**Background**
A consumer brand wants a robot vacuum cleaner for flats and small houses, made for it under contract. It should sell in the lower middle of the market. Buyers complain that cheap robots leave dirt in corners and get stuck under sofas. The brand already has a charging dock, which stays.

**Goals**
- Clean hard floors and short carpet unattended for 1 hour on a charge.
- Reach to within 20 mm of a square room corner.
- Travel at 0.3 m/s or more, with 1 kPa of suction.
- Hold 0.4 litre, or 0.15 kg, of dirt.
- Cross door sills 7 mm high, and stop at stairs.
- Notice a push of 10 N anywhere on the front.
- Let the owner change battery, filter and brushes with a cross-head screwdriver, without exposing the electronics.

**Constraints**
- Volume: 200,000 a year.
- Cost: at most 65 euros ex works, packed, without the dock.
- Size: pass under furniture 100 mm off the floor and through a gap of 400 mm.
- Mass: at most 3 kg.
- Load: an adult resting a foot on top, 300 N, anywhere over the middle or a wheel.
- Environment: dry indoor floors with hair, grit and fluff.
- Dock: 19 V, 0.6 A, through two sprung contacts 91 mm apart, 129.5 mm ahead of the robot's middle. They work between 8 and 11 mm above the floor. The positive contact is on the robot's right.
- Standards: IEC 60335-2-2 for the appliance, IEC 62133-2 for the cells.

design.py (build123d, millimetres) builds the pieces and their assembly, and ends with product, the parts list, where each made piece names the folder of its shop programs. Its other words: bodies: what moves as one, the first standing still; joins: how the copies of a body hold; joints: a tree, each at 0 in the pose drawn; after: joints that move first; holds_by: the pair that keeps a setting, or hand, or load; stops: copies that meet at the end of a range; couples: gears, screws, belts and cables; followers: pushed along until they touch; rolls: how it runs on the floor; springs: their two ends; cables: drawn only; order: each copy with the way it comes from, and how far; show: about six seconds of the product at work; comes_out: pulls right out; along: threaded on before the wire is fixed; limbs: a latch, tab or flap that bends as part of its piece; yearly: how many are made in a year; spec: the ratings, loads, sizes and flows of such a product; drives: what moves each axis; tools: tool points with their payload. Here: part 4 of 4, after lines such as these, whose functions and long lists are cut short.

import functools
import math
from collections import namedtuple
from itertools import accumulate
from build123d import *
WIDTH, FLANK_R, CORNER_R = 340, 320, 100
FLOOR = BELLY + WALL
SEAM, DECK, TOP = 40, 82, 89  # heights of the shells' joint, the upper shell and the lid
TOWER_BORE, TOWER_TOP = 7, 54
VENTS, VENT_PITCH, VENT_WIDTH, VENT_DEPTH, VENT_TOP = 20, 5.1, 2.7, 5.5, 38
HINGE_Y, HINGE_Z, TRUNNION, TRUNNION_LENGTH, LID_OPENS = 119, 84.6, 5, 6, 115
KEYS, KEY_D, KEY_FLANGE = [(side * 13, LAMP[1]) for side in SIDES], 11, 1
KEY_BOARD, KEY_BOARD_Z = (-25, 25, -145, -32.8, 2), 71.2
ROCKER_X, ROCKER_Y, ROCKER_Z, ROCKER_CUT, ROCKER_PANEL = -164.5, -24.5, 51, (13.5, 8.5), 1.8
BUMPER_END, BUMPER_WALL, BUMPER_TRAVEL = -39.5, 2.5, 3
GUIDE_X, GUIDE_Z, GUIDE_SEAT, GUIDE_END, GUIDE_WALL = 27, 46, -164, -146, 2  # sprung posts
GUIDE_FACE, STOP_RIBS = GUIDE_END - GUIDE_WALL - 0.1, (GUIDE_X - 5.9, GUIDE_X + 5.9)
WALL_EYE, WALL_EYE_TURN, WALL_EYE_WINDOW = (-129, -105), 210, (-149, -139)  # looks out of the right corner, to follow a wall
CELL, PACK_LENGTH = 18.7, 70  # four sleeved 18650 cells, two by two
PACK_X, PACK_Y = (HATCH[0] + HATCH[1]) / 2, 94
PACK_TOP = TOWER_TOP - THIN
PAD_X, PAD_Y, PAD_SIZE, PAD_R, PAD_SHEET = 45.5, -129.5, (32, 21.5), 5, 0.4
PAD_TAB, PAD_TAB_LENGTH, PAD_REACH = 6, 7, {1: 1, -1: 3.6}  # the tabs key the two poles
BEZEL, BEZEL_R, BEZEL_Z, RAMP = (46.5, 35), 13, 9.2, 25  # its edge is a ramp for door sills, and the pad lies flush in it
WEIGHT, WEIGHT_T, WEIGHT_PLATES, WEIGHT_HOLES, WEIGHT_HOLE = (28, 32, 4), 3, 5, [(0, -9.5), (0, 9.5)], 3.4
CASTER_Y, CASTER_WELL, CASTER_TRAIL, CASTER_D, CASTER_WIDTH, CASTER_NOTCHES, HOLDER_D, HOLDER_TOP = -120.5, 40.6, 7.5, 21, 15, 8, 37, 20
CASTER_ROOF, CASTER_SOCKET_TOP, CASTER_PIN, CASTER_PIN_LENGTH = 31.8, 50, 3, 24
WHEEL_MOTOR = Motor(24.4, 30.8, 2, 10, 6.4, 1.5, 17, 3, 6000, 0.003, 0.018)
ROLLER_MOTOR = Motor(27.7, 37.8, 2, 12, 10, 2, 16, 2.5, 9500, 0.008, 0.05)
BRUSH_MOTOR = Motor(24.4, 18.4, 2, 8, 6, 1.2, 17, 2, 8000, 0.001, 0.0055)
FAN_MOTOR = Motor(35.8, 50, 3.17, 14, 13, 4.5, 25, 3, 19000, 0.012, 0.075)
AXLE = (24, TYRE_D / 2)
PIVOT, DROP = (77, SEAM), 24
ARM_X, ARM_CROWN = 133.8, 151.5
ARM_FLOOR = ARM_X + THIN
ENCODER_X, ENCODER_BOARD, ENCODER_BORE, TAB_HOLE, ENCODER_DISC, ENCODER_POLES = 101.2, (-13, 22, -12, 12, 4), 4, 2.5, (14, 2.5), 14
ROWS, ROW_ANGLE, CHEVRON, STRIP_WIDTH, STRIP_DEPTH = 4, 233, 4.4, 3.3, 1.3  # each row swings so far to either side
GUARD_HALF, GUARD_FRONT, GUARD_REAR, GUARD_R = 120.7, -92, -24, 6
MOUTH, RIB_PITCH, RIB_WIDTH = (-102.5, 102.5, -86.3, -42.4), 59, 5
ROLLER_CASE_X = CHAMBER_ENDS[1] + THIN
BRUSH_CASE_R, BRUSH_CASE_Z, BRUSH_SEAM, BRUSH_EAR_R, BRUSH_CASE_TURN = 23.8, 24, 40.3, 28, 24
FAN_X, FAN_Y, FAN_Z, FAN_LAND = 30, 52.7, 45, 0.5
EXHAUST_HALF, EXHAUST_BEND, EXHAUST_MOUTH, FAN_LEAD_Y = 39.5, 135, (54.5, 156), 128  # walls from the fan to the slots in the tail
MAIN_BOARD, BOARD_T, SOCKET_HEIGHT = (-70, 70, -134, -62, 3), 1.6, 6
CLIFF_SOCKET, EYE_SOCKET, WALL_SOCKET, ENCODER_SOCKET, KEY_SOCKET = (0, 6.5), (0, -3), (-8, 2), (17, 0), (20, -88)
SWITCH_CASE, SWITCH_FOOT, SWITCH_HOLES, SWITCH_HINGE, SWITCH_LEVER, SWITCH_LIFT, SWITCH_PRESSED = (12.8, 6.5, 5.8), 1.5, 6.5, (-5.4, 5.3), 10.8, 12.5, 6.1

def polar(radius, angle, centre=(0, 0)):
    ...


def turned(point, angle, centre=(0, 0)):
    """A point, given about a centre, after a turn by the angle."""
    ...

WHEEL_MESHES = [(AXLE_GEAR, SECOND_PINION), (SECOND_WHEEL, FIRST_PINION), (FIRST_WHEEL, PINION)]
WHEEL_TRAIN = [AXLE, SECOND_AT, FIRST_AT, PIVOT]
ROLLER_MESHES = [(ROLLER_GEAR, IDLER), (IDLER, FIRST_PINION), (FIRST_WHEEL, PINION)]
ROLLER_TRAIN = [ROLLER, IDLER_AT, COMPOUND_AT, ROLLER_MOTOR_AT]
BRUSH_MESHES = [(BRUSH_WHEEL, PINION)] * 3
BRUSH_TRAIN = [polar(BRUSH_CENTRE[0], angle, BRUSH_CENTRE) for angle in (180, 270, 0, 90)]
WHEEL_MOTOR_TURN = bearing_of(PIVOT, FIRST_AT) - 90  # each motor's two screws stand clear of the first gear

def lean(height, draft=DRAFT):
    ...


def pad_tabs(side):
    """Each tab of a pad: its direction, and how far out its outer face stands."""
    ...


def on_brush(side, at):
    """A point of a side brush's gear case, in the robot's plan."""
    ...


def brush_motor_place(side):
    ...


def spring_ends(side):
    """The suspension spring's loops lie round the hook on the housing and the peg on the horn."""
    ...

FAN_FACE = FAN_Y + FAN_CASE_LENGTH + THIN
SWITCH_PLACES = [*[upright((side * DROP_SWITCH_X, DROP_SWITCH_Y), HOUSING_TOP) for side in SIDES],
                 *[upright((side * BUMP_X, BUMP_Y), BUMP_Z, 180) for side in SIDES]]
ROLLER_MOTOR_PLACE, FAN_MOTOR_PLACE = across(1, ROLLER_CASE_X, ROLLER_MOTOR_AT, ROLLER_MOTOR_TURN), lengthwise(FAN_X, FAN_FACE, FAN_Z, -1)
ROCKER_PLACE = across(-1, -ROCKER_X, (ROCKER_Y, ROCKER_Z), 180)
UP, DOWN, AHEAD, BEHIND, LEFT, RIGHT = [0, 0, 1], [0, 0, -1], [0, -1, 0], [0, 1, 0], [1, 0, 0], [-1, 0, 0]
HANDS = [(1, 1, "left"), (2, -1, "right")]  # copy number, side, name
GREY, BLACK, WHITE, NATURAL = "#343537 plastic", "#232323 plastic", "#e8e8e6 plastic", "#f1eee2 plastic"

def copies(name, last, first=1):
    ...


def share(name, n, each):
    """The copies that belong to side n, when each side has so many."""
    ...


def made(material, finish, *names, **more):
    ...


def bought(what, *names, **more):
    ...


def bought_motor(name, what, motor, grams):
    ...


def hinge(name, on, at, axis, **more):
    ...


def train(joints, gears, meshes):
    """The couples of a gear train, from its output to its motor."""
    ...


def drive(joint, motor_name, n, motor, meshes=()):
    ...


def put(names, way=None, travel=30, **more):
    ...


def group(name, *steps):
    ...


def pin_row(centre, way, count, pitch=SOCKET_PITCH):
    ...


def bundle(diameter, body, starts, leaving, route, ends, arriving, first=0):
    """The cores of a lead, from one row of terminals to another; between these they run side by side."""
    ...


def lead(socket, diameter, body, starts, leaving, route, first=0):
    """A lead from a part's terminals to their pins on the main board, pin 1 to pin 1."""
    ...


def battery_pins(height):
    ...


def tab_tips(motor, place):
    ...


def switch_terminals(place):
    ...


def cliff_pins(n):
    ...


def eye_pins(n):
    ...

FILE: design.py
def side_leads(n, side, hand):
    flip = lambda *points: [(side * x, y, z) for x, y, z in points]
    encoder = pin_row((side * (ENCODER_X - BOARD_T - SOCKET_HEIGHT), *turned(ENCODER_SOCKET, WHEEL_MOTOR_TURN, PIVOT)), (0, *polar(1, WHEEL_MOTOR_TURN - side * 90)), 6)
    return [
        *lead(f"{hand} wheel", 1, f"{hand} arm", encoder, (-side, 0, 0), flip((82, 76, 64), (90, 62, 70), (100, 46, 62), (99, 2, 48), (91, -18, 41), (66, -24, 41), (50, -34, 50), (45, -50, 69), (44, -60, 71))),
        *lead(f"{hand} drop", 1, "frame", switch_terminals(SWITCH_PLACES[n - 1]), AHEAD, flip((119, 55, 70), (105, 46, 68), (104, 2, 55), (97, -22, 45), (66, -28, 45), (46, -37, 54), (38, -50, 65), (31, -61, 68))),
        *lead(f"{hand} brush", 1.2, "frame", tab_tips(BRUSH_MOTOR, brush_motor_place(side)), UP, flip((90, -111, 74), (72, -93, 71))),
        *lead(f"{hand} cliff", 1, "frame", cliff_pins(n), UP, flip((135, -56, 50), (127, -80, 62), (104, -92, 66), (84, -94, 66), (73, -102, 69))),
        *lead(f"{hand} eye", 1, "bumper", eye_pins(n), BEHIND, flip((76, -135, 54), (78, -128, 64), (70, -123, 69))),
        *lead(f"{hand} bump", 1, "frame", switch_terminals(SWITCH_PLACES[n + 1]), BEHIND, flip((145, -64, 51), (139, -65, 61), (133, -84, 68), (122, -112, 72), (95, -139, 74), (64, -137, 72), (54, -133, 68))),
    ]


def pad_lead(side, pin, *route):
    tag = Vector(side * PAD_X, PAD_Y + pad_tabs(side)[1][1], BEZEL_Z + PAD_TAB_LENGTH)
    return lead("dock", 1.4, "frame", [tag], UP, [*route, (30 + 2 * side, -138, 50), (29 + 2 * side, -139, 62), (29 + side, -134, 67)], first=pin)

def arm_steps(n, side, hand):
    out, inward = [side, 0, 0], [-side, 0, 0]
    return group(
        f"{hand} arm",
        put(f"{hand.title()} arm case-1"), put(f"Axle bush-{n}", out), put(share("Arm pin", n, 2), out),
        put([f"Wheel motor-{n}", f"Wheel motor shaft-{n}"], inward, 50), put(share("Wheel motor screw", n, 2), out), put(f"Motor pinion-{n}", out),
        put(f"Encoder board-{n}", inward), put(f"Encoder magnet-{n}", inward), put(f"First gear-{n}", out),
        group(f"{hand} axle", put(f"Wheel axle-{n}"), put(f"Axle gear-{n}", out)), put(f"@{hand} axle", out, 40),
        put(f"Second gear-{n}", out), put(f"{hand.title()} arm cover-1", out), put(share("Arm screw", n, 4), out),
        group(f"{hand} wheel", put(f"Wheel hub-{n}"), put(f"Tyre-{n}", inward)), put(f"@{hand} wheel", inward, 40))  # the tyre is moulded on


def brush_steps(n, hand):
    return group(
        f"{hand} brush drive",
        put(f"Brush gear case-{n}"), put(share("Brush pin", n, 2), UP), put(f"Brush shaft-{n}", UP), put(f"Brush gear-{2 * n - 1}", UP), put(f"Brush gear-{2 * n}", UP),
        group(f"{hand} brush motor", put(f"Brush gear cover-{n}"), put([f"Brush motor-{n}", f"Brush motor shaft-{n}"], UP), put(share("Brush motor screw", n, 2), DOWN), put(f"Motor pinion-{n + 2}", DOWN)),
        put(f"@{hand} brush motor", UP), put(share("Brush cover screw", n, 2), UP))


product = {
    "name": "Robot vacuum cleaner",
    "yearly": 200000,
    "pieces": {
        **made("ABS", GREY, "Lower shell", "Bumper"),
        **made("ABS", WHITE, "Upper shell", "Lid"),
        **made("ABS", "#8d9094 plastic", "Trim ring"),
        **made("ABS", BLACK, "Battery hatch", "Left wheel housing", "Right wheel housing", "Roller chamber", "Duct",
               "Wheel hub", "Roller core", "Roller drive end", "Roller idle end", "Squeegee carrier", "Fan inlet", "Fan outlet", "Fan saddle"),
        **made("ABS", "#909169 plastic", "Guard", set=True),
        **made("ABS", "#909169 plastic", "Filter frame"),
        **made("acetal (POM)", "#909169 plastic", "Bearing block"),
        **made("ABS", "#3f444b clear plastic", "Bin", "Bin cover"),
        **made("PC-ABS", "#2a2a2a plastic", "Left arm case", "Right arm case", "Left arm cover", "Right arm cover"),
        **made("PC", "#15100f plastic", "Bumper pane"),
        **made("PC", "#5c9258 plastic", "Cliff window"),
        **made("PA6", "#9a9a9a plastic", "Impeller", "Impeller shroud"),
        **made("PA6", BLACK, "Caster holder", "Roller gear case", "Roller gear cover", "Brush gear case", "Brush gear cover"),
        **made("acetal (POM)", "#d2d0d0 plastic", "Caster roller"),
        **made("acetal (POM)", NATURAL, "First gear", "Axle gear", "Roller gear", "Brush shaft"),
        **made("PA6", NATURAL, "Second gear", "Idler", "Brush gear"),
        **made("TPE", "#2d2d2d rubber", "Tyre"),
        **made("TPE", "#5fa85c plastic", "Squeegee"),
        **made("TPE", "#c98bab plastic", "Brush hub"),
        **made("rubber NR", "black rubber", "Fan mount", "Inlet flap"),
        **made("silicone", "#c9ccd0 plastic", "Keypad"),
        **made("foam", "#303030 foam", "Duct gasket", "Fan gasket", "Filter gasket", "Battery cushion"),
        **made("felt", "grey felt", "Felt washer"),
        **made("steel DC01", "nickel", "Minus pad", "Plus pad", set=True),
        **made("steel DC01", "zinc steel", "Balance weight"),
        **made("brass C360", "brass", "Motor pinion"),
        **made("cold-heading steel C10C", "zinc steel", "Caster stem"),
        **made("cold-heading steel C10C", "steel", "Wheel axle"),
        **made("spring steel", "steel", "Arm spring", "Bumper spring"),
        **made("FR4", "green", "Main board", "Key board", "Cliff board", "Obstacle board", "Wall board", "Encoder board"),
        **bought_motor("Wheel motor", "brushed DC motor 370, 12 V, 6000 rpm, 1.2 A at stall, with rear shaft", WHEEL_MOTOR, 50),
        **bought_motor("Roller motor", "brushed DC motor of size 385, 12 V, 9500 rpm, 4.3 A at stall, 2 mm shaft", ROLLER_MOTOR, 75),
        **bought_motor("Brush motor", "brushed DC motor 320, 12 V, 8000 rpm, 0.5 A at stall", BRUSH_MOTOR, 28),
        **bought_motor("Fan motor", "brushed DC motor 545, 14.4 V, 19000 rpm, 29 W, with knurled shaft", FAN_MOTOR, 155),  # the knurl is drawn plain
        **bought("lithium-ion battery pack 4S1P 18650, 14.4 V 2.6 Ah, with protection board, thermistor, lead and pull loop", "Battery pack", material="lithium-ion cells", finish="blue plastic", grams=200),
        **bought("panel-mount wire-to-wire socket, 3-pole, 3 mm pitch, 8.5 A, keyed", "Battery socket", material="pa66", finish="black plastic", grams=1.5),
        **bought("latching wire-to-wire plug, 3-pole, 3 mm pitch, 8.5 A, keyed", "Battery plug", material="pa66", finish="black plastic", grams=0.8),
        **bought("lever microswitch 12.8 x 6.5 x 5.8, 3 A, with soldered leads", "Microswitch", material="pbt", finish="black plastic", grams=0.5),
        **bought("lever microswitch 12.8 x 6.5 x 5.8, 3 A, with soldered leads", "Microswitch lever", material="stainless steel 301", finish="stainless steel", grams=0.1),
        **bought("rectangular rocker switch 15 x 10.5, cut-out 13.5 x 8.5, 1-pole, 6 A", "Main switch", material="pa66", finish="black plastic", grams=1.4),
        **bought("rectangular rocker switch 15 x 10.5, cut-out 13.5 x 8.5, 1-pole, 6 A", "Main switch rocker", material="pa66", finish="black plastic", grams=0.5),
        **bought("ferrite encoder magnet 14 x 2 x 2.5, 14 poles, with press-on hub", "Encoder magnet", material="plastic-bonded ferrite", finish="black", grams=1.4),
        **bought("pleated filter pack, class E10, 80 x 54 x 8, 0.024 m2", "Filter", material="filter paper", finish="white", grams=5),
        **bought("flexible bristle strip, nylon 6.6 filament 0.15 in tufts of 1.8, 17 high", "Bristle row", material="nylon", finish="#2b2b2b plastic", grams=2, flexible=True),
        **bought("nylon 6.6 brush filament 0.2, bound tuft 58 long", "Brush tuft", material="nylon", finish="#1c1c1c plastic", grams=0.2, flexible=True),
        **bought("sintered bronze bush 6 x 10 x 10", "Axle bush", material="sintered bronze SINT-A50, oil-soaked", finish="bronze", grams=3.3),
        **bought("sintered bronze bush 3 x 6 x 6", "Roller bush", material="sintered bronze SINT-A50, oil-soaked", finish="bronze", grams=0.8),
        **bought("MAGNET 10x3", "Magnet"),
        **bought("DIN6799 3.2", "Caster clip"),
        **bought("ISO2338 2x16", "Arm pin", "Roller pin"),
        **bought("ISO2338 2x20", "Brush pin"),
        **bought("ISO2338 3x24", "Caster axle"),
        **bought("grooved pin ISO 8741 3 x 14", "Roller journal", material="steel", finish="steel", grams=0.8),  # its grooved half lies in the roller; drawn plain
        **bought("ISO7045 M3x5", "Wheel motor screw", "Fan motor screw"),  # all motor screws carry a locking patch
        **bought("ISO7045 M2.5x5", "Roller motor screw"),
        **bought("ISO7045 M2x4", "Brush motor screw"),
        **bought("TAPPING 2.9x22", "Weight screw", finish="blackened steel"),
        **bought("TAPPING 2.9x13", "Shell screw", finish="blackened steel"),
        **bought("TAPPING 2.9x9.5", "Hatch screw", "Housing screw", "Chamber screw", "Brush case screw", "Saddle screw", finish="blackened steel"),
        **bought("TAPPING 2.2x9.5", "Trim screw", "Arm screw", "Roller case screw", "Roller cover screw", "Brush cover screw", "Fan case screw", finish="blackened steel"),
        **bought("TAPPING 2.2x6.5", "Key board screw", "Main board screw", "Obstacle board screw", "Wall board screw", "Cliff board screw"),
        **bought("thread-forming screw 2.2 x 6.5 with washer head 8, cross recess", "Bumper screw", "Brush screw", material="steel", finish="blackened steel", grams=0.5,
                 threads=[{"male": True, "d": 2.2, "pitch": -0.99, "from": [0, 0, 0], "to": [0, 0, -6.5]}]),
    },
    "bodies": {
        "frame": ["Lower shell-1"],
        "lid": ["Lid-1", "Magnet-1", "Magnet-3"],
        "bin": ["Bin-1", "Bin cover-1", "Magnet-2", "Filter frame-1", "Filter-1", "Filter gasket-1", "Duct gasket-1", "Inlet flap-1"],  # the air lifts the flap about its glued upper edge; it is drawn shut
        "bumper": ["Bumper-1", "Bumper pane-1", *copies("Bumper screw", 2), *copies("Obstacle board", 3), *copies("Obstacle board screw", 6)],
        "rocker": ["Main switch rocker-1"],
        "caster": ["Caster holder-1", "Caster stem-1", "Caster clip-1", "Caster axle-1"],
        "caster roller": ["Caster roller-1"],
        "roller": ["Roller core-1", *copies("Bristle row", ROWS), "Roller drive end-1", "Roller idle end-1", "Roller journal-1", *copies("Felt washer", 2), "Roller gear-1"],
        "roller idler": ["Idler-1"],
        "roller first gear": ["First gear-3"],
        "roller rotor": ["Roller motor shaft-1", "Motor pinion-5"],
        "fan": ["Fan motor shaft-1", "Impeller-1", "Impeller shroud-1"],
        **{f"{hand} {body}": members for n, side, hand in HANDS for body, members in {
            "arm": [f"{hand.title()} arm case-1", f"{hand.title()} arm cover-1", *share("Arm screw", n, 4), *share("Arm pin", n, 2), f"Axle bush-{n}", f"Wheel motor-{n}",
                    *share("Wheel motor screw", n, 2), f"Encoder board-{n}"],
            "wheel": [f"Wheel hub-{n}", f"Tyre-{n}", f"Wheel axle-{n}", f"Axle gear-{n}"],
            "second gear": [f"Second gear-{n}"],
            "first gear": [f"First gear-{n}"],
            "wheel rotor": [f"Wheel motor shaft-{n}", f"Motor pinion-{n}", f"Encoder magnet-{n}"],
            "brush": [f"Brush shaft-{n}", f"Brush hub-{n}", *share("Brush tuft", n, 3), f"Brush screw-{n}"],
            "brush second gear": [f"Brush gear-{2 * n - 1}"],
            "brush first gear": [f"Brush gear-{2 * n}"],
            "brush rotor": [f"Brush motor shaft-{n}", f"Motor pinion-{n + 2}"],
            "drop lever": [f"Microswitch lever-{n}"],
            "bump lever": [f"Microswitch lever-{n + 2}"]}.items()},
    },
    "joins": [
        ["Magnet-1", "Lid-1", "glue"], ["Magnet-2", "Bin cover-1", "glue"], ["Magnet-3", "Lid-1", "glue"], ["Magnet-4", "Upper shell-1", "glue"],
        ["Main switch-1", "Upper shell-1", "snap"], ["Battery socket-1", "Lower shell-1", "snap"], ["Battery plug-1", "Battery socket-1", "snap"],
        ["Bumper pane-1", "Bumper-1", "glue"], ["Battery cushion-1", "Battery hatch-1", "glue"],
        ["Minus pad-1", "Lower shell-1", "stake"], ["Plus pad-1", "Lower shell-1", "stake"],  # their tabs are folded over
        ["Caster stem-1", "Caster holder-1", "press"], ["Caster axle-1", "Caster holder-1", "snap"], ["Caster clip-1", "Caster stem-1", "snap"],
        *[[pin, "Roller gear case-1", "press"] for pin in copies("Roller pin", 2)], ["Motor pinion-5", "Roller motor shaft-1", "glue"],
        *[[row, "Roller core-1", "glue"] for row in copies("Bristle row", ROWS)],
        ["Roller drive end-1", "Roller core-1", "weld"], ["Roller idle end-1", "Roller core-1", "weld"], ["Roller journal-1", "Roller idle end-1", "press"],
        ["Felt washer-1", "Roller drive end-1", "glue"], ["Felt washer-2", "Roller idle end-1", "glue"], ["Roller bush-1", "Bearing block-1", "press"],
        ["Duct-1", "Roller chamber-1", "weld"], ["Guard-1", "Squeegee carrier-1", "stake"], ["Guard-1", "Lower shell-1", "snap"],
        ["Bin cover-1", "Bin-1", "snap"], ["Filter-1", "Filter frame-1", "glue"], ["Filter gasket-1", "Filter frame-1", "glue"], ["Duct gasket-1", "Bin-1", "glue"], ["Inlet flap-1", "Bin-1", "glue"],
        ["Fan gasket-1", "Fan inlet-1", "glue"], ["Impeller shroud-1", "Impeller-1", "weld"], ["Impeller-1", "Fan motor shaft-1", "press"], ["Fan mount-1", "Fan motor-1", "press"],
        *[join for n, side, hand in HANDS for join in (
            *[[pin, f"{hand.title()} arm case-1", "press"] for pin in (*share("Arm pin", n, 2), f"Axle bush-{n}")],
            [f"Encoder board-{n}", f"Wheel motor-{n}", "solder"], [f"Encoder magnet-{n}", f"Wheel motor shaft-{n}", "press"],
            [f"Motor pinion-{n}", f"Wheel motor shaft-{n}", "glue"], [f"Motor pinion-{n + 2}", f"Brush motor shaft-{n}", "glue"],
            [f"Axle gear-{n}", f"Wheel axle-{n}", "press"], [f"Wheel hub-{n}", f"Wheel axle-{n}", "press"], [f"Tyre-{n}", f"Wheel hub-{n}", "overmould"],
            *[[pin, f"Brush gear case-{n}", "press"] for pin in share("Brush pin", n, 2)],
            *[[f"Brush hub-{n}", tuft, "overmould"] for tuft in share("Brush tuft", n, 3)])],
    ],
    "joints": [
        hinge("lid", "frame", (0, HINGE_Y, HINGE_Z), RIGHT, range=[0, LID_OPENS], holds_by="hand"),  # two magnets keep it shut, and its weight past centre keeps it open
        {"name": "bin", "type": "slide", "on": "frame", "moves": "bin", "at": [0, AXLE[0], FLOOR], "axis": UP, "range": [0, TOP - FLOOR + 4], "after": {"lid": LID_OPENS}, "comes_out": True, "holds_by": ["Fan gasket-1", "Bin-1"]},
        {"name": "bumper", "type": "slide", "on": "frame", "moves": "bumper", "at": [0, GUIDE_END, GUIDE_Z], "axis": BEHIND, "range": [0, BUMPER_TRAVEL]},  # on a corner it also yaws by a degree
        hinge("rocker", "frame", (ROCKER_X - 0.75, ROCKER_Y, ROCKER_Z), DOWN, range=[0, 22], holds_by=["Main switch rocker-1", "Main switch-1"]),
        hinge("caster", "frame", (0, CASTER_Y, CASTER_ROOF), UP),
        hinge("caster roller", "caster", (0, CASTER_Y + CASTER_TRAIL, CASTER_D / 2), LEFT),
        *[hinge(name, "frame", (ROLLER_CASE_X, *at), LEFT) for name, at in zip(("roller", "roller idler", "roller first gear", "roller rotor"), ROLLER_TRAIN)],
        hinge("fan", "frame", (FAN_X, FAN_FACE, FAN_Z), BEHIND),
        *[joint for n, side, hand in HANDS for joint in (
            hinge(f"{hand} arm", "frame", (side * ARM_X, *PIVOT), LEFT, range=[0, DROP], lifted=True),
            *[hinge(f"{hand} {name}", f"{hand} arm", (side * ARM_FLOOR, *at), LEFT) for name, at in zip(("wheel", "second gear", "first gear", "wheel rotor"), WHEEL_TRAIN)],
            *[hinge(f"{hand} {name}", "frame", (*on_brush(side, at), BRUSH_CASE_Z), UP) for name, at in zip(("brush", "brush second gear", "brush first gear", "brush rotor"), BRUSH_TRAIN)],
            *[hinge(f"{hand} {name} lever", "frame", (place * Pos(*SWITCH_HINGE, SWITCH_CASE[2] / 2)).position, DOWN, range=[0, 10.5]) for name, place in zip(("drop", "bump"), SWITCH_PLACES[n - 1::2])])],
    ],
    "limbs": [{"name": name, "of": "Keypad-1", "box": [[x - 3, y - 3, KEY_BOARD_Z], [x + 3, y + 3, TOP + 1]], "at": [x, y - KEY_D / 2, TOP], "axis": RIGHT, "range": [0, 4]}
              for name, (x, y) in zip(("clean key", "home key"), KEYS)],
    "stops": [
        {"joint": "lid", "at": 0, "between": ["Lid-1", "Upper shell-1"]}, {"joint": "lid", "at": LID_OPENS, "between": ["Lid-1", "Trim ring-1"]},
        {"joint": "bin", "at": 0, "between": ["Bin-1", "Lower shell-1"]},
        {"joint": "bumper", "at": 0, "between": ["Bumper screw-1", "Lower shell-1"]}, {"joint": "bumper", "at": BUMPER_TRAVEL, "between": ["Bumper-1", "Lower shell-1"]},
        *[{"joint": f"{hand} arm", "at": at, "between": [f"{hand.title()} arm case-1", f"{hand.title()} wheel housing-1"]} for _, _, hand in HANDS for at in (0, DROP)],
    ],
    "couples": [
        *train(("roller", "roller idler", "roller first gear", "roller rotor"), ("Roller gear-1", "Idler-1", "First gear-3", "Motor pinion-5"), ROLLER_MESHES),
        *[couple for n, side, hand in HANDS for couple in (
            *train([f"{hand} {name}" for name in ("wheel", "second gear", "first gear", "wheel rotor")], [f"{name}-{n}" for name in ("Axle gear", "Second gear", "First gear", "Motor pinion")], WHEEL_MESHES),
            *train([f"{hand} {name}" for name in ("brush", "brush second gear", "brush first gear", "brush rotor")], [f"Brush shaft-{n}", *share("Brush gear", n, 2), f"Motor pinion-{n + 2}"], BRUSH_MESHES))],
    ],
    "followers": [follower for n, side, hand in HANDS for follower in (
        {"joint": f"{hand} drop lever", "between": [f"Microswitch lever-{n}", f"{hand.title()} arm case-1"], "toward": -1},
        {"joint": f"{hand} bump lever", "between": [f"Microswitch lever-{n + 2}", "Bumper-1"], "toward": -1})],
    "springs": [spring for n, side, hand in HANDS for spring in (
        {"copy": f"Arm spring-{n}", "from": ["frame", spring_ends(side)[0]], "to": [f"{hand} arm", spring_ends(side)[1]]},
        {"copy": f"Bumper spring-{n}", "from": ["bumper", [side * GUIDE_X, GUIDE_SEAT, GUIDE_Z]], "to": ["frame", [side * GUIDE_X, GUIDE_FACE, GUIDE_Z]]})],
    "rolls": {"along": AHEAD, "wheels": [["left wheel", "Tyre-1"], ["right wheel", "Tyre-2"], ["caster roller", "Caster roller-1"]]},
    "drives": [
        *[drive(f"{hand} wheel", "Wheel motor", n, WHEEL_MOTOR, WHEEL_MESHES) for n, _, hand in HANDS],
        *[drive(f"{hand} brush", "Brush motor", n, BRUSH_MOTOR, BRUSH_MESHES) for n, _, hand in HANDS],
        drive("roller", "Roller motor", 1, ROLLER_MOTOR, ROLLER_MESHES), drive("fan", "Fan motor", 1, FAN_MOTOR),
    ],
    "tools": [{"on": "Bin-1", "at": [0, AXLE[0], FLOOR + 20], "payload_kg": 0.15}],
    # Rails: the pack, 14.4 V (16.8 V full), 2.4 A in use and 3.5 A with all drives at their ratings, through its plug under the hatch, a 6.3 A fuse and the main switch;
    # the dock, 19 V 0.6 A, through the charger U5, which holds 0.6 A and 16.8 V by itself and wakes a flat pack; 3.3 V 0.2 A from the buck converter U2, fed by pack or dock.
    # Wheel motors (1.2 A at stall): H-bridges U3 and U4, by the wheel leads, which also carry 3.3 V and both Hall signals of each encoder.
    # Fan (2 A, soft start, cut at 2.8 A), roller (0.9 A, cut after 5 s over 1.1 A) and side brushes (0.1 A each, cut at 0.25 A): low-side switches Q1 to Q4, by their own leads;
    # each has a shunt that the controller reads, and a resettable fuse.
    # Cliff, obstacle and wall boards: 3.3 V, emitters pulsed by Q5, signals to the controller's converters. Gyro U6, drop and bump switches, keys, lid and bin Hall switches: its inputs.
    # The main switch cuts all drives; wheel drop, an open lid or a missing bin stops them through the controller. There are no brakes.
    "cables": [
        *[cable for hand in HANDS for cable in side_leads(*hand)],
        *lead("fan", 1.5, "frame", tab_tips(FAN_MOTOR, FAN_MOTOR_PLACE), BEHIND,
              [(42, 141, 44), (56, 136, 40), (63, FAN_LEAD_Y, 37.6), (75, FAN_LEAD_Y, 37.6), (84, 115, 30), (94, 80, 19), (96, 58, 19), (96, 40, 19), (96.3, 8, 21), (96, -7, 26), (88, -15, 32), (64, -20, 36), (46, -28, 41), (41.5, -42, 52), (33, -51, 60), (23, -57, 69)]),
        *lead("roller", 1.5, "frame", tab_tips(ROLLER_MOTOR, ROLLER_MOTOR_PLACE), RIGHT, [(54, -50, 68), (55, -58, 73), (57, -64, 70)]),
        *bundle(1.7, "frame", pin_row((PACK_X - 3, PACK_Y + PACK_LENGTH / 2, PACK_TOP - CELL), LEFT, 3), BEHIND, [(-54, 133, 27), (-53.5, 138, 21), (-58, 139.5, 17.5)], battery_pins(-13), UP),
        *lead("battery", 1.7, "frame", battery_pins(10), UP,
              [(-62, 130, 60), (-62, 100, 62), (-66, 70, 66), (-84, 60, 74), (-101, 46, 73), (-102, 2, 70), (-99, -32, 66), (-78, -43, 67), (-56, -56, 75), (-45, -73, 74)]),
        # The two leads of the top have loops, and are 230 long: they are plugged in while it stands on its nose
        *lead("switch", 1.7, "frame", [(ROCKER_PLACE * Pos(x, 0, -16.5)).position for x in (0, 5)], LEFT,
              [(-140, -38, 53), (-120, -46, 56), (-94, -48, 56), (-80, -62, 57), (-92, -78, 58), (-112, -78, 60), (-123, -64, 68), (-112, -54, 73), (-86, -55, 74), (-65, -62, 73)]),
        *lead("wall", 1, "frame", pin_row((*turned(WALL_SOCKET, WALL_EYE_TURN, WALL_EYE), TOWER_TOP + BOARD_T + SOCKET_HEIGHT), polar(1, WALL_EYE_TURN + 90), 4), UP,
              [(-116, -106, 69), (-106, -124, 68), (-84, -128, 71), (-62, -126, 73)]),
        *lead("front cliff", 1, "frame", cliff_pins(0), UP, [(-7, -144, 43), (-16, -140, 56), (-25, -136, 68)]),
        *lead("front eye", 1, "bumper", eye_pins(0), BEHIND, [(0, -143, 56), (0, -141, 64), (0, -135, 68)]),
        *lead("keys", 0.9, "frame", pin_row((KEY_BOARD[1], KEY_SOCKET[1], KEY_BOARD_Z + BOARD_T + 2.6), BEHIND, 7), LEFT,
              [(36, -89, 75), (39, -98, 70), (33, -114, 66), (8, -121, 66), (-24, -119, 66), (-33, -107, 66), (-22, -97, 66), (8, -106, 66), (23, -97, 66), (15, -85, 66), (4, -76, 68)]),
        *pad_lead(1, 1, (43, -115.5, 26), (36, -116, 41), (33, -129, 46)),
        *pad_lead(-1, 0, (-41, -114, 28), (-20, -109, 45), (14, -112, 47), (25, -126, 46)),
    ],
    "order": [
        put("Lower shell-1"),
        put(["Minus pad-1", "Plus pad-1"], DOWN), *[put([f"Balance weight-{k}", f"Balance weight-{k + WEIGHT_PLATES}"], UP, 50) for k in range(1, WEIGHT_PLATES + 1)], put(copies("Weight screw", 4), UP, 50),
        put(copies("Cliff window", 6), UP, 50), put(copies("Cliff board", 3), UP, 50), put(copies("Cliff board screw", 6), UP, 50),
        group("caster", put("Caster holder-1"), put("Caster stem-1", UP), group("caster roller", put("Caster roller-1"), put("Caster axle-1", LEFT)), put("@caster roller", DOWN)),
        put("@caster", DOWN, 40), put("Caster clip-1", path=[[0, -10, 0], [0, 0, 30]]),
        *[step for n, side, hand in HANDS for step in (brush_steps(n, hand), put(f"@{hand} brush drive", UP, 60))], put(copies("Brush case screw", 4), UP, 60),
        put("Wall board-1", UP), put(copies("Wall board screw", 2), UP), *[put([f"Microswitch-{n + 2}", f"Microswitch lever-{n + 2}"], UP) for n, _, _ in HANDS],
        group("bumper", put("Bumper-1"), put("Bumper pane-1", AHEAD, 80), put(copies("Obstacle board", 3), BEHIND), put(copies("Obstacle board screw", 6), BEHIND), put(copies("Bumper spring", 2), BEHIND)),
        put("@bumper", AHEAD, 140), put(copies("Bumper screw", 2), BEHIND),  # pushed home from the front, it loads its own springs
        group("cleaning head",
              put("Roller gear case-1"), put(copies("Roller pin", 2), LEFT), put(["Roller motor-1", "Roller motor shaft-1"], RIGHT), put(copies("Roller motor screw", 2), LEFT),
              put("Motor pinion-5", LEFT), put("First gear-3", LEFT), put("Idler-1", LEFT), put("Roller gear-1", LEFT), put("Roller gear cover-1", LEFT), put(copies("Roller cover screw", 3), LEFT),
              group("chamber", put("Roller chamber-1"), put("Duct-1", [0, 1, 1])), put("@chamber", RIGHT, 60), put(copies("Roller case screw", 2), LEFT)),
        put("@cleaning head", UP, 60), put(copies("Chamber screw", 4), UP, 70),
        *[step for n, side, hand in HANDS for step in (
            arm_steps(n, side, hand), put(f"@{hand} arm", UP, 80), put(f"{hand.title()} wheel housing-1", UP, 50), put(share("Housing screw", n, 3), UP, 50),
            put([f"Microswitch-{n}", f"Microswitch lever-{n}"], UP), put(f"Arm spring-{n}", [side, 0, 0]))],
        group("fan",
              put("Fan outlet-1"), put(["Fan motor-1", "Fan motor shaft-1"], BEHIND, 40), put(copies("Fan motor screw", 2), AHEAD),
              group("impeller", put("Impeller-1"), put("Impeller shroud-1", AHEAD)), put("@impeller", AHEAD), put("Fan inlet-1", AHEAD), put(copies("Fan case screw", 4), BEHIND),
              put("Fan gasket-1", AHEAD), put("Fan mount-1", BEHIND, 40)),
        put("@fan", UP, 70), put("Fan saddle-1", UP, 40), put(copies("Saddle screw", 2), UP, 40),
        put("Battery socket-1", UP), put("Main board-1", UP), put(copies("Main board screw", 4), UP),
        group("bin", put("Bin-1"), put("Inlet flap-1", UP, 40), put("Duct gasket-1", [0, -1, -1]),
              group("filter", put("Filter frame-1"), put("Filter-1", BEHIND), put("Filter gasket-1", BEHIND)), put("@filter", [0, lean(1), 1], 65), put("Bin cover-1", UP), put("Magnet-2", UP)),
        group("top", put("Upper shell-1"), put("Magnet-4", DOWN, 50), put(["Main switch-1", "Main switch rocker-1"], RIGHT), put("Keypad-1", UP),
              put("@bin", UP, 75),  # it goes in last, under the open lid
              group("lid", put("Lid-1"), put(["Magnet-1", "Magnet-3"], DOWN)), put("@lid", UP), put("Trim ring-1", UP), put(copies("Trim screw", 6), DOWN, 50),
              put("Key board-1", DOWN, 50), put(copies("Key board screw", 4), DOWN, 50)),
        put("@top", UP, 80), put(copies("Shell screw", 6), DOWN, 60),
        put("Battery pack-1", DOWN, 50), put("Battery plug-1", DOWN), group("hatch", put("Battery hatch-1"), put("Battery cushion-1", UP)), put("@hatch", DOWN), put(copies("Hatch screw", 2), DOWN),
        group("roller", put("Roller core-1"), *[put(f"Bristle row-{row + 1}", [0, *polar(1, ROW_ANGLE + row * 360 / ROWS)]) for row in range(ROWS)],
              put("Roller drive end-1", LEFT), put("Roller idle end-1", RIGHT), put("Roller journal-1", RIGHT), put("Felt washer-1", LEFT), put("Felt washer-2", RIGHT),
              group("bearing block", put("Bearing block-1"), put("Roller bush-1", LEFT)), put("@bearing block", RIGHT)),
        put("@roller", path=[[-8.5, 0, 0], [0, 0, -50]]),
        group("guard", put("Guard-1"), put("Squeegee-1", DOWN), put("Squeegee carrier-1", DOWN)),
        put("@guard", turn={"at": [0, GUARD_FRONT, FLOOR], "axis": RIGHT, "angle": 16}, path=[[0, 1.8, -0.95], [0, 0, -30]]),
        *[step for n, side, hand in HANDS for step in (
            group(f"{hand} brush", put(share("Brush tuft", n, 3)), put(f"Brush hub-{n}", UP)), put(f"@{hand} brush", DOWN), put(f"Brush screw-{n}", DOWN))],  # the hub is moulded on
    ],
    "show": [
        {"move": {"roll": 450, "roller": 1800, "left brush": -720, "right brush": 720, "fan": -3600}, "seconds": 3, "steady": True},
        {"move": {"bumper": BUMPER_TRAVEL}, "seconds": 0.2},
        {"move": {"roll": 330, "bumper": 0, "caster": 180, "roller": 2520, "left brush": -1080, "right brush": 1080, "fan": -5040}, "seconds": 1.2, "steady": True},
        {"move": {"lid": LID_OPENS}, "seconds": 0.9},
        {"move": {"bin": TOP - FLOOR}, "seconds": 0.9},
    ],
    "spec": {
        "size": [WIDTH, WIDTH + 11, TOP], "grams": 2600,
        "volts": 14.4, "watts": 35, "run_hours": 1,
        "flows": [{"of": "air", "bar": 0.01, "in": [RIB_PITCH / 2, MOUTH[3] - 2, FLOOR + 2], "out": [VENT_PITCH / 2, WIDTH / 2 - 4, VENT_TOP - 4], "bore": 2}],
    },
}
